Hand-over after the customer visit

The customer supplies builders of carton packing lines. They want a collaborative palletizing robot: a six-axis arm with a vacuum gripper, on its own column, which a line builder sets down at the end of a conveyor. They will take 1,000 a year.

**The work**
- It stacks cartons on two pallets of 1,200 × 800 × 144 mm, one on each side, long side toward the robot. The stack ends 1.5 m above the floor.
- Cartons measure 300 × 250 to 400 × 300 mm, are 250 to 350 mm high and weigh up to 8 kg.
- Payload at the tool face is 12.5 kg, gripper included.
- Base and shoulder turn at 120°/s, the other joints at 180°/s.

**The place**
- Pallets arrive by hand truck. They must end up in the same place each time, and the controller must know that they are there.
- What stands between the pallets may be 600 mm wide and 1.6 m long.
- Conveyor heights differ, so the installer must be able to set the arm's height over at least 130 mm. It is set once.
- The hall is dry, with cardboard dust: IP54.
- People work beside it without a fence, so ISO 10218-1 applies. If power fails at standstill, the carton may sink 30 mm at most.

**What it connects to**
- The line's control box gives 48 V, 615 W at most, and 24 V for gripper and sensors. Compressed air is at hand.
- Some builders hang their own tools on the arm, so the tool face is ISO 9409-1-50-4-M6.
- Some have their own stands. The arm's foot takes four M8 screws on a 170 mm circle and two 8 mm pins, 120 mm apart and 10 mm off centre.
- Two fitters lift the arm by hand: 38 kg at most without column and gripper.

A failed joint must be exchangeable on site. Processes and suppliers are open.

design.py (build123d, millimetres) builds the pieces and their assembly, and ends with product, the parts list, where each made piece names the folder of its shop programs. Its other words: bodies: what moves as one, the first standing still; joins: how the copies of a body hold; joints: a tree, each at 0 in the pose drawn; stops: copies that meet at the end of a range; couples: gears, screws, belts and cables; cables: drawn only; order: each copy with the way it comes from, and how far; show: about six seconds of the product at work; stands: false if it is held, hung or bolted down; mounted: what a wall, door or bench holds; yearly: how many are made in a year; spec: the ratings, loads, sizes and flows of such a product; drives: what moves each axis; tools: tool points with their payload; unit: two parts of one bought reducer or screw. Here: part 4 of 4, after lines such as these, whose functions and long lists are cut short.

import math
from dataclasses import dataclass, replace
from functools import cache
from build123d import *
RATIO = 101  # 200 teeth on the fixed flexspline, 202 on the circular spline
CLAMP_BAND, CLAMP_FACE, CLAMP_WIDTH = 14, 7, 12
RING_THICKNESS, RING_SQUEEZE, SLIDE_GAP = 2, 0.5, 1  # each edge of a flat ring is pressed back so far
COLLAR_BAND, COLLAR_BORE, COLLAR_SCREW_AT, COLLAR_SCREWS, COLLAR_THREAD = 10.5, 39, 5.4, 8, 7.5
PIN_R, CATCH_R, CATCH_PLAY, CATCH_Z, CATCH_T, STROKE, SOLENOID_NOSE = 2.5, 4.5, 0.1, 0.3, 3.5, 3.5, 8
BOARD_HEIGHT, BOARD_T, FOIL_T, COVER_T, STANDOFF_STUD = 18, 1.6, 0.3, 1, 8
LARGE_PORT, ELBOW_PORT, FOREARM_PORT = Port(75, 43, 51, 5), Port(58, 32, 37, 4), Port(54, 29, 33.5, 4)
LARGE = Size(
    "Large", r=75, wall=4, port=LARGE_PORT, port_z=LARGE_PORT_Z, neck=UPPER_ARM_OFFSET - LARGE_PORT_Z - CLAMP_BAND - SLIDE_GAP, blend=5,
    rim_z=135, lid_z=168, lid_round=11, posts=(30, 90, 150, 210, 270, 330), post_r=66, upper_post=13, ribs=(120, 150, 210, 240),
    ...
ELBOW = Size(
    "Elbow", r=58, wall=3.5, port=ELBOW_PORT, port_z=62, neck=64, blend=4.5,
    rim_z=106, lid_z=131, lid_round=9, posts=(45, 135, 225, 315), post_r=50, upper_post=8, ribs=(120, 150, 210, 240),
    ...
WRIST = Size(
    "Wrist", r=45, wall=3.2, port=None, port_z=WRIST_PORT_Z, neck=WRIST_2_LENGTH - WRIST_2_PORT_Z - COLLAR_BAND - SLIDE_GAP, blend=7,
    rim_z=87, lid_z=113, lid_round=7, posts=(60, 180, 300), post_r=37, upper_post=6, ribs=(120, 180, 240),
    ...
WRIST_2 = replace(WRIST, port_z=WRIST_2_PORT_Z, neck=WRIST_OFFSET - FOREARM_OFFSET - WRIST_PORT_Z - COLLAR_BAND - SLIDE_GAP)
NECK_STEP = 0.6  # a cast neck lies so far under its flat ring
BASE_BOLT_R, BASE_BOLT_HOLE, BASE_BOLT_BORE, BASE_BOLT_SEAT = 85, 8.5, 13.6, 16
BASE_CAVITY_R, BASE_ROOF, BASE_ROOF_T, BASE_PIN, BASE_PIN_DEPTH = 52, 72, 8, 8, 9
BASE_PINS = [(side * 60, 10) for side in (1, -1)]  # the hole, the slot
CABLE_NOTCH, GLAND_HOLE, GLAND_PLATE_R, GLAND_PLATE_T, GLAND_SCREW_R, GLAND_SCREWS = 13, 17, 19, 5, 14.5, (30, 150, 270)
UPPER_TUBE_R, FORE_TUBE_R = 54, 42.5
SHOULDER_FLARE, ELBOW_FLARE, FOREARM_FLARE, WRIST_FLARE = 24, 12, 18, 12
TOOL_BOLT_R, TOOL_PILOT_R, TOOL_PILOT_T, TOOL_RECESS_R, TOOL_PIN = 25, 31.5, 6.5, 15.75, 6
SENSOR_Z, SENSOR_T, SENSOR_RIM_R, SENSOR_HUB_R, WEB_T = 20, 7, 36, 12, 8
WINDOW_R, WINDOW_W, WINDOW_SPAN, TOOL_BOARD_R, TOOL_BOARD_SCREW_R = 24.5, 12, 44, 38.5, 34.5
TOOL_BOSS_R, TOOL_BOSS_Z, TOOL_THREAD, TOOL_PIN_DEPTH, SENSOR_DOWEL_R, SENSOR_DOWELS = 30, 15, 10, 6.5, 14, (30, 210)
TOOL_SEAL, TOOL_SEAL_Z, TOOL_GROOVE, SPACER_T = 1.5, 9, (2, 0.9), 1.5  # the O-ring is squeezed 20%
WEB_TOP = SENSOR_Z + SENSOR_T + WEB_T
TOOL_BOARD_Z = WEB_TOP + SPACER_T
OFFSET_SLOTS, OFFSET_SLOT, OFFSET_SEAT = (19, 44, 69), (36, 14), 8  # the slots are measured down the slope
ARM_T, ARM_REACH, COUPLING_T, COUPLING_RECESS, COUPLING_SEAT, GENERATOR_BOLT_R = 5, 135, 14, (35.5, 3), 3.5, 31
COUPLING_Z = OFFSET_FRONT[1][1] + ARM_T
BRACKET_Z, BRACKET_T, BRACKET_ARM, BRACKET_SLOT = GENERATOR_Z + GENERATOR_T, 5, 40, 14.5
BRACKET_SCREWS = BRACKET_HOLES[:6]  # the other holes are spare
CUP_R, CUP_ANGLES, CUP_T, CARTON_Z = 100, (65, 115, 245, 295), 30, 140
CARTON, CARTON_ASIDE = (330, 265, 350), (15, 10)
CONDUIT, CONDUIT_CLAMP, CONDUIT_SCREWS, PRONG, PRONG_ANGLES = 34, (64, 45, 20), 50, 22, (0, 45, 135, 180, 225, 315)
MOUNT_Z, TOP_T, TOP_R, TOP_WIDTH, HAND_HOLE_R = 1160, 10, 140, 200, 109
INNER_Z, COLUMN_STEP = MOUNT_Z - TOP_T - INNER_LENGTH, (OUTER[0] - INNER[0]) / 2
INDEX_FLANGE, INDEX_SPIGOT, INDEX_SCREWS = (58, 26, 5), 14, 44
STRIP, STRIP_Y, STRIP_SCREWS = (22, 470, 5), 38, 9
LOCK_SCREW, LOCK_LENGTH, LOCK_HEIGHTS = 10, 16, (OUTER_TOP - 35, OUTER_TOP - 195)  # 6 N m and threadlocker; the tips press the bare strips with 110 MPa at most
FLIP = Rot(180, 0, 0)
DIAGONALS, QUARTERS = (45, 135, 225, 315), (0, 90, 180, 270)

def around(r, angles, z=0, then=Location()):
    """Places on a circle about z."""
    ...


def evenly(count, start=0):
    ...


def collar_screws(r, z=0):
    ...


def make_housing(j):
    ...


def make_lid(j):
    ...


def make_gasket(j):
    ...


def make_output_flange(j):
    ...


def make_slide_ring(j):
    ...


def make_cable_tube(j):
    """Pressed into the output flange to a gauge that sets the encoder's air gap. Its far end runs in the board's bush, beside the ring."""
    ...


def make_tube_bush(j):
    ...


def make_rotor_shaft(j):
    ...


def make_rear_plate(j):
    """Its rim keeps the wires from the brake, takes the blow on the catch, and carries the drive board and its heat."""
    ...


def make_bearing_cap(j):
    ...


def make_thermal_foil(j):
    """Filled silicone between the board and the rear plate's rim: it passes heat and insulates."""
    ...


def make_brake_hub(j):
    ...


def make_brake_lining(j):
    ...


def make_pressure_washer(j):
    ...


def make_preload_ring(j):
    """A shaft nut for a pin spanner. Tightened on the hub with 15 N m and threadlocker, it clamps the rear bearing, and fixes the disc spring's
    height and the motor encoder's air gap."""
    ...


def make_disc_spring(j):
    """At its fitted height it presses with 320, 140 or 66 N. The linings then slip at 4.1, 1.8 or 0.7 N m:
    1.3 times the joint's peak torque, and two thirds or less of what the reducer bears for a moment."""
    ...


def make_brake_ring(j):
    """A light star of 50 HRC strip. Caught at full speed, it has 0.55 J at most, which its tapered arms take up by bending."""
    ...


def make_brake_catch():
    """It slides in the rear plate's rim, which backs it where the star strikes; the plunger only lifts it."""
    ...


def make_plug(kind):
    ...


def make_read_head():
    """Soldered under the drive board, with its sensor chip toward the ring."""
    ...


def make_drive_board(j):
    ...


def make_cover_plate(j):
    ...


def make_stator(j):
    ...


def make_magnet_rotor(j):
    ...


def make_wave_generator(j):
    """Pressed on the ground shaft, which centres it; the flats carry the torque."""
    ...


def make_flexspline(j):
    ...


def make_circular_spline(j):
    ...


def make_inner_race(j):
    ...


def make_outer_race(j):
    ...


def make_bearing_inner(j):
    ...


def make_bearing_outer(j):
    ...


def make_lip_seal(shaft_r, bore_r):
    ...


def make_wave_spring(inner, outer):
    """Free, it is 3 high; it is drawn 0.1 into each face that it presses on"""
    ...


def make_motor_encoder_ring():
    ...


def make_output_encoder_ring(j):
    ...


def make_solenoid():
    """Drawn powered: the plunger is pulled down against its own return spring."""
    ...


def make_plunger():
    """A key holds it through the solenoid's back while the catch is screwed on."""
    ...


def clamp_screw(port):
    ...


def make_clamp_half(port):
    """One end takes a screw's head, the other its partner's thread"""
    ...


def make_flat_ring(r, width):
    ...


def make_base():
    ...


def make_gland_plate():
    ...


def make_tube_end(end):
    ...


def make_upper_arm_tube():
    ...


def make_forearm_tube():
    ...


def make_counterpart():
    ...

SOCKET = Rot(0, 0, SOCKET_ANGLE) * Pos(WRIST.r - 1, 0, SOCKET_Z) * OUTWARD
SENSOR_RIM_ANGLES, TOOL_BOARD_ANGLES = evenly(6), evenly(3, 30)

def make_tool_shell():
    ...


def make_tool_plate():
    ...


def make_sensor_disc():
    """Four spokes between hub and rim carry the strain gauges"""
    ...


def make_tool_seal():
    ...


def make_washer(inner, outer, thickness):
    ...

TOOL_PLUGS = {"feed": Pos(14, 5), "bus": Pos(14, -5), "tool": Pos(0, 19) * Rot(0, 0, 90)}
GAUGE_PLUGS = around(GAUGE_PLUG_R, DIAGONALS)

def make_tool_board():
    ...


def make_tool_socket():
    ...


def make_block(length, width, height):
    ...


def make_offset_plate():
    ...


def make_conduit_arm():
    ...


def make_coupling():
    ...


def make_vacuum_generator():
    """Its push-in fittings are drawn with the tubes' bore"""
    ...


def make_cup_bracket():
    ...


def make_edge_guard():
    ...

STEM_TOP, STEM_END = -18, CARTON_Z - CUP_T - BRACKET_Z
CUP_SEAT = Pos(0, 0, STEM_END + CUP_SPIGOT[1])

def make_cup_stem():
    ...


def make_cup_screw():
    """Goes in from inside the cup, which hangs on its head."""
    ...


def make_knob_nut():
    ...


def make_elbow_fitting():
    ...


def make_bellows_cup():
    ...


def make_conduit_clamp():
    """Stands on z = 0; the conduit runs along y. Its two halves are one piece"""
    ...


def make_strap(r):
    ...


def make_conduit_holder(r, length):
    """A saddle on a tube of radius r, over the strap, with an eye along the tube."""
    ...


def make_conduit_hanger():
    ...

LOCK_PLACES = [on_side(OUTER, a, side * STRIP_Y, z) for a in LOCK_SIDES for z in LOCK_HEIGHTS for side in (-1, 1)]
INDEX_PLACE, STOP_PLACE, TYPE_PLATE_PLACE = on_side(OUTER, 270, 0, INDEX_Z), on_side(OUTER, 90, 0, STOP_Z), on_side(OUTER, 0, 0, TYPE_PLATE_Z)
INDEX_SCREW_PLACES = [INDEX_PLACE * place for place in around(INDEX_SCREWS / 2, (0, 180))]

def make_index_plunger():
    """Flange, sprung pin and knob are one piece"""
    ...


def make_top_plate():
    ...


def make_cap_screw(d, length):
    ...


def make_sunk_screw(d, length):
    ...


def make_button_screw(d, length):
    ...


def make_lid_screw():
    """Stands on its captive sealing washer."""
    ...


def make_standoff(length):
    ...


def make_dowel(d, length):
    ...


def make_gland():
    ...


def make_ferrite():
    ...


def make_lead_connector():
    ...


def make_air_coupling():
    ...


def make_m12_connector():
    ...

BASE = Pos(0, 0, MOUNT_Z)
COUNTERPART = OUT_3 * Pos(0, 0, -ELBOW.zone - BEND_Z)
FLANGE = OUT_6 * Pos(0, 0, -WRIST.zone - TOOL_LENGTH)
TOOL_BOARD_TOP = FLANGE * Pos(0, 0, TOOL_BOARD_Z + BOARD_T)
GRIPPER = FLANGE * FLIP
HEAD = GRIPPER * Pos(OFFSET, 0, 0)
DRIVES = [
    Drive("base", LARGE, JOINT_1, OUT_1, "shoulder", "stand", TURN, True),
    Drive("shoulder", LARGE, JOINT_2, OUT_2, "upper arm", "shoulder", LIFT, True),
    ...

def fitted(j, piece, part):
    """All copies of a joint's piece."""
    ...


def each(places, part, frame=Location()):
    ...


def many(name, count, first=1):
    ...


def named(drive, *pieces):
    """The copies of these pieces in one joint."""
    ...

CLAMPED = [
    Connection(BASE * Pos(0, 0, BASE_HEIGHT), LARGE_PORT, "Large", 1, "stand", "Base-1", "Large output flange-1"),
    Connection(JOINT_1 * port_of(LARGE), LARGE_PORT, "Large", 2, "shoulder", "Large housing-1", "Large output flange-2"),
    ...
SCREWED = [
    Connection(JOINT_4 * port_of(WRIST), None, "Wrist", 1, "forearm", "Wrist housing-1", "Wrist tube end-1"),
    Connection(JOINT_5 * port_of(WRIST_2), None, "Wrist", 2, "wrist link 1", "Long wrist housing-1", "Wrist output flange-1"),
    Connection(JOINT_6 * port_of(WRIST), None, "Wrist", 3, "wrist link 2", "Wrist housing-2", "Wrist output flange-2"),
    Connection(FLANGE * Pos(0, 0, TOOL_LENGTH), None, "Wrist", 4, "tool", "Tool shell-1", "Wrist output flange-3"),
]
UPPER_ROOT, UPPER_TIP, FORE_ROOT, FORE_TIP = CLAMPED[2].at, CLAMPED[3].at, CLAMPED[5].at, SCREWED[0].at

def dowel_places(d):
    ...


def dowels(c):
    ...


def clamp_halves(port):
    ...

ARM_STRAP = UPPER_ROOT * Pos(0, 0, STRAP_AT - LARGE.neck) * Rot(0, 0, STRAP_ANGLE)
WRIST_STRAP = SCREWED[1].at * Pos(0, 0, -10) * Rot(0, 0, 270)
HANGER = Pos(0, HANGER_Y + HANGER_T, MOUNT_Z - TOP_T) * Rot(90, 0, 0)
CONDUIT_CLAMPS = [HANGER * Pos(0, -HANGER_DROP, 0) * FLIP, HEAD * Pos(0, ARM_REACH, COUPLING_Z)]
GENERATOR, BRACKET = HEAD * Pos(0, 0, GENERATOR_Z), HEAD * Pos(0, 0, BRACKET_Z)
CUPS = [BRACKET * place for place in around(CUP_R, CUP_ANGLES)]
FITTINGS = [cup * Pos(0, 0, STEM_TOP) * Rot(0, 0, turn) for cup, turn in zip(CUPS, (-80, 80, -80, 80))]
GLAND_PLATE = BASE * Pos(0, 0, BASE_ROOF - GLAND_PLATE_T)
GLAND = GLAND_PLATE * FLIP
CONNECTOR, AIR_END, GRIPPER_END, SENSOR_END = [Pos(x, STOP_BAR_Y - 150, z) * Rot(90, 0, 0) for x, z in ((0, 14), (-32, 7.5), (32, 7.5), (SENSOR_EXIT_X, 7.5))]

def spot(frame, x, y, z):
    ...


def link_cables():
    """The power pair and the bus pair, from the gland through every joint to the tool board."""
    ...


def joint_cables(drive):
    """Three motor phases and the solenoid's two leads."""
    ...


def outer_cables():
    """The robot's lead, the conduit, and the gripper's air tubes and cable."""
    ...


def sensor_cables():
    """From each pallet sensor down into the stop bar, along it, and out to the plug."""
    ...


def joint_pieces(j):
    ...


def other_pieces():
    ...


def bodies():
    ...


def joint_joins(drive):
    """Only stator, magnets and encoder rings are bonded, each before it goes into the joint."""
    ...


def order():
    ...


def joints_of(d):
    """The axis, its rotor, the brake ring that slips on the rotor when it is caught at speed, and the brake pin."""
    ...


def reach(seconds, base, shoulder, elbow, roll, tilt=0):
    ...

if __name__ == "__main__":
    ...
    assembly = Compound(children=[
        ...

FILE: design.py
        *each([place * Pos(0, 0, LOCK_LENGTH + STRIP[2] - COLUMN_STEP) for place in LOCK_PLACES], make_cap_screw(LOCK_SCREW, LOCK_LENGTH)),  # Lock screw
        STOP_PLACE * make_cap_screw(LOCK_SCREW, 20),  # Stop screw-1
        INDEX_PLACE * make_index_plunger(),  # Index plunger-1
        *each([place * Pos(0, 0, INDEX_FLANGE[2]) for place in INDEX_SCREW_PLACES], make_button_screw(5, 10)),  # Index screw
        Pos(0, 0, MOUNT_Z - TOP_T) * make_top_plate(),  # Top plate-1

        HANGER * make_conduit_hanger(),  # Conduit hanger-1
        BASE * make_base(),  # Base-1
        *each(around(BASE_BOLT_R, DIAGONALS, BASE_BOLT_SEAT), make_cap_screw(8, 25), BASE),  # Base bolt
        *each([Pos(x, y, -TOP_T) for x, y in BASE_PINS], make_dowel(BASE_PIN, 16), BASE),  # Base pin
        GLAND_PLATE * make_gland_plate(),  # Gland plate-1
        *each(around(GLAND_SCREW_R, GLAND_SCREWS, 0, FLIP), make_cap_screw(3, 12), GLAND_PLATE),  # Gland screw
        GLAND * make_gland(),  # Gland-1
        GLAND * Pos(0, 0, 25) * make_ferrite(),  # Ferrite-1
        CONNECTOR * make_lead_connector(),  # Lead connector-1
        AIR_END * make_air_coupling(),  # Air coupling-1
        GRIPPER_END * make_m12_connector(),  # Gripper connector-1
        *fitted(LARGE, "housing", make_housing(LARGE)),  # Large housing
        *fitted(LARGE, "lid", make_lid(LARGE)),  # Large lid
        *fitted(LARGE, "gasket", make_gasket(LARGE)),  # Large gasket
        *fitted(LARGE, "stator", make_stator(LARGE)),  # Large stator
        *fitted(LARGE, "magnet rotor", make_magnet_rotor(LARGE)),  # Large magnet rotor
        *fitted(LARGE, "rotor shaft", make_rotor_shaft(LARGE)),  # Large rotor shaft
        *fitted(LARGE, "bearing inner ring", make_bearing_inner(LARGE)),  # Large bearing inner ring
        *fitted(LARGE, "bearing outer ring", make_bearing_outer(LARGE)),  # Large bearing outer ring
        *fitted(LARGE, "bearing spring", make_wave_spring(LARGE.bearing_r - 2, LARGE.bearing_r - 0.2)),  # Large bearing spring
        *fitted(LARGE, "shaft seal", make_lip_seal(LARGE.shaft_r, LARGE.seal_r)),  # Large shaft seal
        *fitted(LARGE, "rear plate", make_rear_plate(LARGE)),  # Large rear plate
        *fitted(LARGE, "bearing cap", make_bearing_cap(LARGE)),  # Large bearing cap
        *fitted(LARGE, "thermal foil", make_thermal_foil(LARGE)),  # Large thermal foil
        *fitted(LARGE, "wave generator", make_wave_generator(LARGE)),  # Large wave generator
        *fitted(LARGE, "flexspline", make_flexspline(LARGE)),  # Large flexspline
        *fitted(LARGE, "circular spline", make_circular_spline(LARGE)),  # Large circular spline
        *fitted(LARGE, "inner race", make_inner_race(LARGE)),  # Large inner race
        *fitted(LARGE, "outer race", make_outer_race(LARGE)),  # Large outer race
        *fitted(LARGE, "gear screw", make_cap_screw(LARGE.bolt, LARGE.gear_screw)),  # Large gear screw
        *fitted(LARGE, "output screw", make_cap_screw(LARGE.bolt, LARGE.output_screw)),  # Large output screw
        *fitted(LARGE, "output flange", make_output_flange(LARGE)),  # Large output flange
        *fitted(LARGE, "cable tube", make_cable_tube(LARGE)),  # Large cable tube
        *fitted(LARGE, "slide ring", make_slide_ring(LARGE)),  # Large slide ring
        *fitted(LARGE, "brake ring", make_brake_ring(LARGE)),  # Large brake ring
        *fitted(LARGE, "drive board", make_drive_board(LARGE)),  # Large drive board
        *fitted(LARGE, "lid standoff", make_standoff(LARGE.upper_post)),  # Large lid standoff
        *fitted(LARGE, "cover plate", make_cover_plate(LARGE)),  # Large cover plate
        *fitted(ELBOW, "housing", make_housing(ELBOW)),  # Elbow housing
        *fitted(ELBOW, "lid", make_lid(ELBOW)),  # Elbow lid
        *fitted(ELBOW, "gasket", make_gasket(ELBOW)),  # Elbow gasket
        *fitted(ELBOW, "stator", make_stator(ELBOW)),  # Elbow stator
        *fitted(ELBOW, "magnet rotor", make_magnet_rotor(ELBOW)),  # Elbow magnet rotor
        *fitted(ELBOW, "rotor shaft", make_rotor_shaft(ELBOW)),  # Elbow rotor shaft
        *fitted(ELBOW, "bearing inner ring", make_bearing_inner(ELBOW)),  # Elbow bearing inner ring
        *fitted(ELBOW, "bearing outer ring", make_bearing_outer(ELBOW)),  # Elbow bearing outer ring
        *fitted(ELBOW, "bearing spring", make_wave_spring(ELBOW.bearing_r - 2, ELBOW.bearing_r - 0.2)),  # Elbow bearing spring
        *fitted(ELBOW, "shaft seal", make_lip_seal(ELBOW.shaft_r, ELBOW.seal_r)),  # Elbow shaft seal
        *fitted(ELBOW, "rear plate", make_rear_plate(ELBOW)),  # Elbow rear plate
        *fitted(ELBOW, "bearing cap", make_bearing_cap(ELBOW)),  # Elbow bearing cap
        *fitted(ELBOW, "thermal foil", make_thermal_foil(ELBOW)),  # Elbow thermal foil
        *fitted(ELBOW, "wave generator", make_wave_generator(ELBOW)),  # Elbow wave generator
        *fitted(ELBOW, "flexspline", make_flexspline(ELBOW)),  # Elbow flexspline
        *fitted(ELBOW, "circular spline", make_circular_spline(ELBOW)),  # Elbow circular spline
        *fitted(ELBOW, "inner race", make_inner_race(ELBOW)),  # Elbow inner race
        *fitted(ELBOW, "outer race", make_outer_race(ELBOW)),  # Elbow outer race
        *fitted(ELBOW, "gear screw", make_cap_screw(ELBOW.bolt, ELBOW.gear_screw)),  # Elbow gear screw
        *fitted(ELBOW, "output screw", make_cap_screw(ELBOW.bolt, ELBOW.output_screw)),  # Elbow output screw
        *fitted(ELBOW, "output flange", make_output_flange(ELBOW)),  # Elbow output flange
        *fitted(ELBOW, "cable tube", make_cable_tube(ELBOW)),  # Elbow cable tube
        *fitted(ELBOW, "slide ring", make_slide_ring(ELBOW)),  # Elbow slide ring
        *fitted(ELBOW, "brake ring", make_brake_ring(ELBOW)),  # Elbow brake ring
        *fitted(ELBOW, "drive board", make_drive_board(ELBOW)),  # Elbow drive board
        *fitted(ELBOW, "lid standoff", make_standoff(ELBOW.upper_post)),  # Elbow lid standoff
        *fitted(ELBOW, "cover plate", make_cover_plate(ELBOW)),  # Elbow cover plate
        *fitted(WRIST, "housing", make_housing(WRIST)),  # Wrist housing
        *fitted(WRIST, "lid", make_lid(WRIST)),  # Wrist lid
        *fitted(WRIST, "gasket", make_gasket(WRIST)),  # Wrist gasket
        *fitted(WRIST, "stator", make_stator(WRIST)),  # Wrist stator
        *fitted(WRIST, "magnet rotor", make_magnet_rotor(WRIST)),  # Wrist magnet rotor
        *fitted(WRIST, "rotor shaft", make_rotor_shaft(WRIST)),  # Wrist rotor shaft
        *fitted(WRIST, "bearing inner ring", make_bearing_inner(WRIST)),  # Wrist bearing inner ring
        *fitted(WRIST, "bearing outer ring", make_bearing_outer(WRIST)),  # Wrist bearing outer ring
        *fitted(WRIST, "bearing spring", make_wave_spring(WRIST.bearing_r - 2, WRIST.bearing_r - 0.2)),  # Wrist bearing spring
        *fitted(WRIST, "shaft seal", make_lip_seal(WRIST.shaft_r, WRIST.seal_r)),  # Wrist shaft seal
        *fitted(WRIST, "rear plate", make_rear_plate(WRIST)),  # Wrist rear plate
        *fitted(WRIST, "bearing cap", make_bearing_cap(WRIST)),  # Wrist bearing cap
        *fitted(WRIST, "thermal foil", make_thermal_foil(WRIST)),  # Wrist thermal foil
        *fitted(WRIST, "wave generator", make_wave_generator(WRIST)),  # Wrist wave generator
        *fitted(WRIST, "flexspline", make_flexspline(WRIST)),  # Wrist flexspline
        *fitted(WRIST, "circular spline", make_circular_spline(WRIST)),  # Wrist circular spline
        *fitted(WRIST, "inner race", make_inner_race(WRIST)),  # Wrist inner race
        *fitted(WRIST, "outer race", make_outer_race(WRIST)),  # Wrist outer race
        *fitted(WRIST, "gear screw", make_cap_screw(WRIST.bolt, WRIST.gear_screw)),  # Wrist gear screw
        *fitted(WRIST, "output screw", make_cap_screw(WRIST.bolt, WRIST.output_screw)),  # Wrist output screw
        *fitted(WRIST, "output flange", make_output_flange(WRIST)),  # Wrist output flange
        *fitted(WRIST, "cable tube", make_cable_tube(WRIST)),  # Wrist cable tube
        *fitted(WRIST, "slide ring", make_slide_ring(WRIST)),  # Wrist slide ring
        *fitted(WRIST, "brake ring", make_brake_ring(WRIST)),  # Wrist brake ring
        *fitted(WRIST, "drive board", make_drive_board(WRIST)),  # Wrist drive board
        *fitted(WRIST, "lid standoff", make_standoff(WRIST.upper_post)),  # Wrist lid standoff
        *fitted(WRIST, "cover plate", make_cover_plate(WRIST)),  # Wrist cover plate
        *fitted(WRIST_2, "housing", make_housing(WRIST_2)),  # Long wrist housing
        *fitted(LARGE, "hub seal", make_lip_seal(LARGE.hub_r, LARGE.hub_r + 3.5)),  # Arm hub seal
        *fitted(LARGE, "brake hub", make_brake_hub(LARGE)),  # Arm brake hub
        *fitted(LARGE, "brake spring", make_disc_spring(LARGE)),  # Large brake spring
        *fitted(ELBOW, "brake spring", make_disc_spring(ELBOW)),  # Elbow brake spring
        *fitted(LARGE, "preload ring", make_preload_ring(LARGE)),  # Arm preload ring
        *fitted(LARGE, "brake lining", make_brake_lining(LARGE)),  # Arm brake lining
        *fitted(LARGE, "output encoder ring", make_output_encoder_ring(LARGE)),  # Arm output encoder ring
        *fitted(LARGE, "pressure washer", make_pressure_washer(LARGE)),  # Arm pressure washer
        *fitted(LARGE, "tube bush", make_tube_bush(LARGE)),  # Arm tube bush
        *fitted(WRIST, "hub seal", make_lip_seal(WRIST.hub_r, WRIST.hub_r + 3.5)),  # Wrist hub seal
        *fitted(WRIST, "brake hub", make_brake_hub(WRIST)),  # Wrist brake hub
        *fitted(WRIST, "brake spring", make_disc_spring(WRIST)),  # Wrist brake spring
        *fitted(WRIST, "preload ring", make_preload_ring(WRIST)),  # Wrist preload ring
        *fitted(WRIST, "brake lining", make_brake_lining(WRIST)),  # Wrist brake lining
        *fitted(WRIST, "output encoder ring", make_output_encoder_ring(WRIST)),  # Wrist output encoder ring
        *fitted(WRIST, "pressure washer", make_pressure_washer(WRIST)),  # Wrist pressure washer
        *fitted(WRIST, "tube bush", make_tube_bush(WRIST)),  # Wrist tube bush
        *fitted(WRIST, "solenoid", make_solenoid()),  # Solenoid
        *fitted(WRIST, "motor encoder ring", make_motor_encoder_ring()),  # Motor encoder ring
        *fitted(WRIST, "motor read head", make_read_head()),  # Motor read head
        *fitted(WRIST, "output read head", make_read_head()),  # Output read head
        *fitted(WRIST, "plunger", make_plunger()),  # Plunger
        *fitted(WRIST, "brake catch", make_brake_catch()),  # Brake catch
        *fitted(WRIST, "plate screw", make_cap_screw(3, 12)),  # Plate screw
        *fitted(WRIST, "cap screw", make_button_screw(3, 8)),  # Cap screw
        *fitted(WRIST, "catch screw", make_sunk_screw(3, 8)),  # Catch screw
        *fitted(WRIST, "motor plug", make_plug("motor")),  # Motor plug
        *fitted(WRIST, "power plug", make_plug("power")),  # Power plug
        *fitted(WRIST, "bus plug", make_plug("bus")),  # Bus plug
        *fitted(WRIST, "brake plug", make_plug("brake")),  # Brake plug
        *fitted(WRIST, "lid screw", make_lid_screw()),  # Lid screw
        *each(clamp_halves(LARGE_PORT), make_clamp_half(LARGE_PORT)),  # Large clamp half
        *each([c.at for c in CLAMPED if c.port == LARGE_PORT], make_flat_ring(LARGE_PORT.r, CLAMP_BAND)),  # Large flat ring
        *each(clamp_halves(ELBOW_PORT), make_clamp_half(ELBOW_PORT)),  # Elbow clamp half
        *each([c.at for c in CLAMPED if c.port == ELBOW_PORT], make_flat_ring(ELBOW_PORT.r, CLAMP_BAND)),  # Elbow flat ring
        *each(clamp_halves(FOREARM_PORT), make_clamp_half(FOREARM_PORT)),  # Forearm clamp half
        *each([c.at for c in CLAMPED if c.port == FOREARM_PORT], make_flat_ring(FOREARM_PORT.r, CLAMP_BAND)),  # Forearm flat ring
        *each([half * clamp_screw(port) for port in (LARGE_PORT, ELBOW_PORT, FOREARM_PORT) for half in clamp_halves(port)], make_cap_screw(5, 16)),  # Clamp screw
        *each(dowel_places(5), make_dowel(5, 10)),  # Large dowel
        *each(dowel_places(4), make_dowel(4, 8)),  # Dowel
        *each([c.at for c in SCREWED], make_flat_ring(WRIST.r, COLLAR_BAND)),  # Wrist flat ring
        *each([c.at * place for c in SCREWED for place in collar_screws(WRIST.r - RING_THICKNESS)], make_sunk_screw(4, 10)),  # Collar screw
        UPPER_ROOT * make_tube_end("shoulder"),  # Shoulder tube end-1
        UPPER_ROOT * Pos(0, 0, CLAMP_BAND + SHOULDER_FLARE) * make_upper_arm_tube(),  # Upper arm tube-1
        UPPER_TIP * make_tube_end("elbow"),  # Elbow tube end-1
        COUNTERPART * make_counterpart(),  # Counterpart-1
        FORE_ROOT * make_tube_end("forearm"),  # Forearm tube end-1
        FORE_ROOT * Pos(0, 0, CLAMP_BAND + FOREARM_FLARE) * make_forearm_tube(),  # Forearm tube-1
        FORE_TIP * make_tube_end("wrist"),  # Wrist tube end-1
        FLANGE * make_tool_shell(),  # Tool shell-1
        FLANGE * make_tool_plate(),  # Tool plate-1
        FLANGE * Pos(0, 0, TOOL_SEAL_Z) * make_tool_seal(),  # Tool seal-1
        *each(around(SENSOR_DOWEL_R, SENSOR_DOWELS, SENSOR_Z - 4.5), make_dowel(4, 8), FLANGE),  # Sensor dowel
        *each(around(TOOL_BOARD_SCREW_R, TOOL_BOARD_ANGLES, WEB_TOP), make_washer(3.2, 6, SPACER_T), FLANGE),  # Board spacer
        FLANGE * make_sensor_disc(),  # Sensor disc-1
        FLANGE * Pos(0, 0, TOOL_BOARD_Z) * make_tool_board(),  # Tool board-1
        FLANGE * SOCKET * make_tool_socket(),  # Tool socket-1
        TOOL_BOARD_TOP * TOOL_PLUGS["feed"] * make_plug("feed"),  # Tool power plug-1
        TOOL_BOARD_TOP * TOOL_PLUGS["bus"] * make_plug("bus"),  # Tool bus plug-1
        TOOL_BOARD_TOP * TOOL_PLUGS["tool"] * make_plug("tool"),  # Socket plug-1
        *each(GAUGE_PLUGS, make_plug("gauge"), TOOL_BOARD_TOP),  # Gauge plug
        *each(around(WINDOW_R, DIAGONALS, SENSOR_Z + SENSOR_T), make_block(9, 5, 0.5), FLANGE),  # Strain gauge
        *each(around(SENSOR_RIM_R, SENSOR_RIM_ANGLES, SENSOR_Z, FLIP), make_cap_screw(4, 14), FLANGE),  # Sensor rim screw
        *each(around(SENSOR_HUB_R, evenly(6), SENSOR_Z + SENSOR_T), make_cap_screw(4, 16), FLANGE),  # Sensor hub screw
        *each(around(TOOL_BOARD_SCREW_R, TOOL_BOARD_ANGLES, TOOL_BOARD_Z + BOARD_T), make_cap_screw(3, 8), FLANGE),  # Tool board screw
        GRIPPER * Pos(0, -TOOL_BOLT_R, -6) * make_dowel(TOOL_PIN, 16),  # Tool pin-1
        GRIPPER * make_offset_plate(),  # Offset plate-1
        *each(around(TOOL_BOLT_R, DIAGONALS, OFFSET_SEAT), make_cap_screw(6, 16), GRIPPER),  # Tool screw
        HEAD * Pos(0, 0, COUPLING_Z - ARM_T) * make_conduit_arm(),  # Conduit arm-1
        HEAD * Pos(0, 0, COUPLING_Z) * make_coupling(),  # Coupling-1
        *each(around(TOOL_BOLT_R, DIAGONALS, COUPLING_Z + COUPLING_SEAT), make_cap_screw(6, 16), HEAD),  # Coupling screw
        GENERATOR * make_vacuum_generator(),  # Vacuum generator-1
        *each(around(GENERATOR_BOLT_R, QUARTERS, 7), make_cap_screw(5, 16), GENERATOR),  # Generator screw
        BRACKET * make_cup_bracket(),  # Cup bracket-1
        *each([Pos(x, y, BRACKET_T) for x, y in BRACKET_SCREWS], make_cap_screw(5, 12), BRACKET),  # Bracket screw
        *each(CUPS, make_edge_guard()),  # Edge guard
        *each(CUPS, make_cup_stem()),  # Cup stem
        *each([cup * side for side in (Pos(0, 0, BRACKET_T), FLIP) for cup in CUPS], make_knob_nut()),  # Knob nut
        *each(FITTINGS, make_elbow_fitting()),  # Elbow fitting
        *each([cup * Pos(0, 0, STEM_END) for cup in CUPS], make_bellows_cup()),  # Bellows cup
        *each([cup * CUP_SEAT for cup in CUPS], make_cup_screw()),  # Cup screw
        *each(CONDUIT_CLAMPS, make_conduit_clamp()),  # Conduit clamp
        *each([at * place for at in CONDUIT_CLAMPS for place in around(CONDUIT_SCREWS / 2, (0, 180), CONDUIT_CLAMP[1])], make_cap_screw(5, 50)),  # Conduit screw
        ARM_STRAP * make_strap(UPPER_TUBE_R),  # Arm strap-1
        ARM_STRAP * make_conduit_holder(UPPER_TUBE_R, 20),  # Arm conduit holder-1
        WRIST_STRAP * make_strap(WRIST.r - NECK_STEP),  # Wrist strap-1
        WRIST_STRAP * make_conduit_holder(WRIST.r - NECK_STEP, 19),  # Wrist conduit holder-1
        HEAD * Pos(*CARTON_ASIDE, CARTON_Z) * make_block(*CARTON),  # Carton-1
    ])

product = {
    "name": "Collaborative palletizing robot arm",
    "yearly": 1000,
    "pieces": {**joint_pieces(LARGE), **joint_pieces(ELBOW), **joint_pieces(WRIST), **joint_pieces(WRIST_2), **other_pieces()},
    # The column's height is set once, with a hoist: a stop screw ends its travel, the pin takes the weight and the lock screws clamp it. It stands here as one body
    # The carton hangs on the cups by vacuum alone (4 cups of 50 mm at 0.8 bar pull 630 N); it is counted with the tool
    "bodies": bodies(),
    "joins": [
        *[[member, rail, "weld"] for member in (*many("End member", 2), *many("Bearer", 2), "Stop bar-1") for rail in many("Rail", 2)],  # all welds are MIG, in a jig, before coating
        ["Outer column-1", "Foot plate-1", "weld"], ["Inner column-1", "Top plate-1", "weld"], ["Conduit hanger-1", "Top plate-1", "weld"],
        *[[pin, "Top plate-1", "press"] for pin in many("Base pin", 2)], ["Tool pin-1", "Offset plate-1", "press"],
        *[[batten, f"Middle deck-{k}", "weld"] for k in (1, 2) for batten in many("Deck batten", 2, 2 * k - 1)],
        *[[cap, tube, "press"] for cap, tube in zip(many("Rail cap", 4), ("Rail-1", "Rail-2", "Stop bar-1", "Stop bar-1"))],
        *[join for d in DRIVES for join in joint_joins(d)],  # a plug and its header are one piece: only the header is soldered, the plug latches in it
        *[[pin, c.spigot, "press"] for c in CLAMPED for pin in dowels(c)], *[[pin, "Tool plate-1", "press"] for pin in many("Sensor dowel", 2)],
        *[[half, lip, "clamp"] for c in CLAMPED for half in many(f"{c.kind} clamp half", 2, 2 * c.number - 1) for lip in (c.socket, c.spigot)],
        # epoxy, cured in a jig that clocks the dowels of the two ends
        *[[f"{end} tube end-1", f"{tube} tube-1", "glue"] for end, tube in (("Shoulder", "Upper arm"), ("Elbow", "Upper arm"), ("Forearm", "Forearm"), ("Wrist", "Forearm"))],
        *[[gauge, "Sensor disc-1", "glue"] for gauge in many("Strain gauge", 4)],
        *[[plug, "Tool board-1", "solder"] for plug in ("Tool power plug-1", "Tool bus plug-1", "Socket plug-1", *many("Gauge plug", 4))],
        *[[guard, "Cup bracket-1", "clamp"] for guard in many("Edge guard", 4)],
        ["Arm strap-1", "Upper arm tube-1", "clamp"], ["Arm strap-1", "Arm conduit holder-1", "clamp"],
        ["Wrist strap-1", "Long wrist housing-1", "clamp"], ["Wrist strap-1", "Wrist conduit holder-1", "clamp"],
    ],
    # Each axis turns 360 degrees either way from the controller's zero. The controller keeps the links off each other and the column,
    # which leaves the elbow about 160 either way, and it narrows the ranges further to what the conduit allows
    "joints": [joint for kind in zip(*map(joints_of, DRIVES)) for joint in kind],
    "stops": [{"joint": f"{d.name} brake", "at": at, "between": named(d, "plunger", "solenoid")} for d in DRIVES for at in (0, STROKE)],
    "couples": [{"follows": f"{d.name} rotor", "drive": d.name, "ratio": -RATIO if d.housing_moves else RATIO, "between": named(d, "wave generator", "flexspline" if d.housing_moves else "circular spline"), "unit": True}
                for d in DRIVES],
    # rated: the motor's continuous torque times the ratio at 80% efficiency, or the reducer's permitted average if that is less; peak: the controller's limit
    "drives": [{"joint": d.name, "by": named(d, "stator", "magnet rotor"), "rated": d.size.rated_nm, "peak": d.size.peak_nm, "speed": d.size.speed, "brake": True} for d in DRIVES],
    # With the offset plate a carton may weigh 9 kg: the level arm then asks 135 N m of the elbow and 280 of the shoulder.
    "tools": [{"on": "Tool plate-1", "at": spot(FLANGE, 0, 0, 0), "payload_kg": 12.5}],
    # Supply rails
    #   48 V, 13 A (615 W) at most: from the control box, by the M23 plug, the lead and the gland; the red and black pair chains all boards.
    #     Its wires and plugs bear 15 A up to wrist 3; the tool board takes 1.2 A, behind a 2 A fuse.
    #   12 V, 1 A: a step-down converter on each drive board; gate drivers and solenoid get it only through the monitor's switch.
    #   5 V, 0.15 A: a step-down converter on each drive board, for the two read heads.
    #   3.3 V, 0.15 A: a step-down converter on each board, for processors, bus transceivers, current amplifiers and the force sensor's converter.
    #   2.5 V, 12 mA: a low-noise regulator on the tool board, for the strain gauges.
    #   24 V, 2 A: a step-down converter on the tool board, for the M8 socket. The vacuum generator takes 24 V from the control box, through the conduit.
    # Loads and sensors
    #   Motors (25, 16 and 8 A peak): the MOSFET bridge of the joint's own board, by the yellow, green and blue leads.
    #     If the 48 V fails at standstill, the bridge shorts the windings with the charge left in the board's capacitors.
    #   Brakes: a low-side switch on the same board, by the orange leads; without power the pin rises between the brake ring's teeth.
    #   Motor and output encoders: two read heads under the same board, over the magnetic rings; one count of the output's is 0.016 mm at full reach.
    #   Second channel: on each board a monitor processor reads the output encoder and the currents, checks the controller, reports by its own
    #     transceiver, and can take the supply from gate drivers and solenoid.
    #   Force sensor: four gauges, by orange ribbons and plugs to the tool board, which samples all eight half bridges at once, 4000 times a second.
    #     All boards talk RS-485 on the black and white pair.
    #   Pallet sensors: 24 V and four inputs of the control box, by their leads through the stop bar and the eight-pole M12 plug.
    #   Emergency stop: on the pendant; its two channels make the drives stop the arm, then the control box cuts the 48 V and all brake pins rise.
    # The air tube and the gripper's cable run on through the conduit, which slides in its holder; they are drawn up to its ends
    "cables": link_cables() + [c for d in DRIVES for c in joint_cables(d)] + outer_cables() + sensor_cables(),
    # Each link's wires are laid in as it is joined, and each flat ring waits on the neck beside its connection until that is shut
    "order": order(),
    "show": [reach(0.8, 0, 10, 12, 0), reach(1.2, 70, 8, 8, 45), reach(0.9, 70, -22, 12, 45), reach(0.8, 70, 8, 8, 45, 12), reach(1.7, -50, 8, 14, -45),
             reach(0.9, -50, -35, 35, -45), reach(1.1, 0, 0, 0, 0), *[{"move": {f"{d.name} brake": at for d in DRIVES}, "seconds": 0.1} for at in (STROKE, 0)]],
    "stands": False,
    "mounted": many("End member", 2),  # by four ISO 4762 M12 screws in drop-in anchors, which belong to the site; their 18 mm heads and key pass the 24 mm holes
    "spec": {"grams": 33500 + 2000 + 105000, "volts": 48, "watts": 615, "ip": 54,
             "mates": [["Tool plate-1", "PCD 50"], ["Base-1", "PCD 170"]],
             # the cups are 0.8 bar below the air around them
             "flows": [{"of": "air", "bar": 0.8, "in": spot(cup, 0, 0, STEM_END + 14), "out": spot(fitting, 14, 0, -8), "bore": 2} for cup, fitting in zip(CUPS, FITTINGS)]},
}
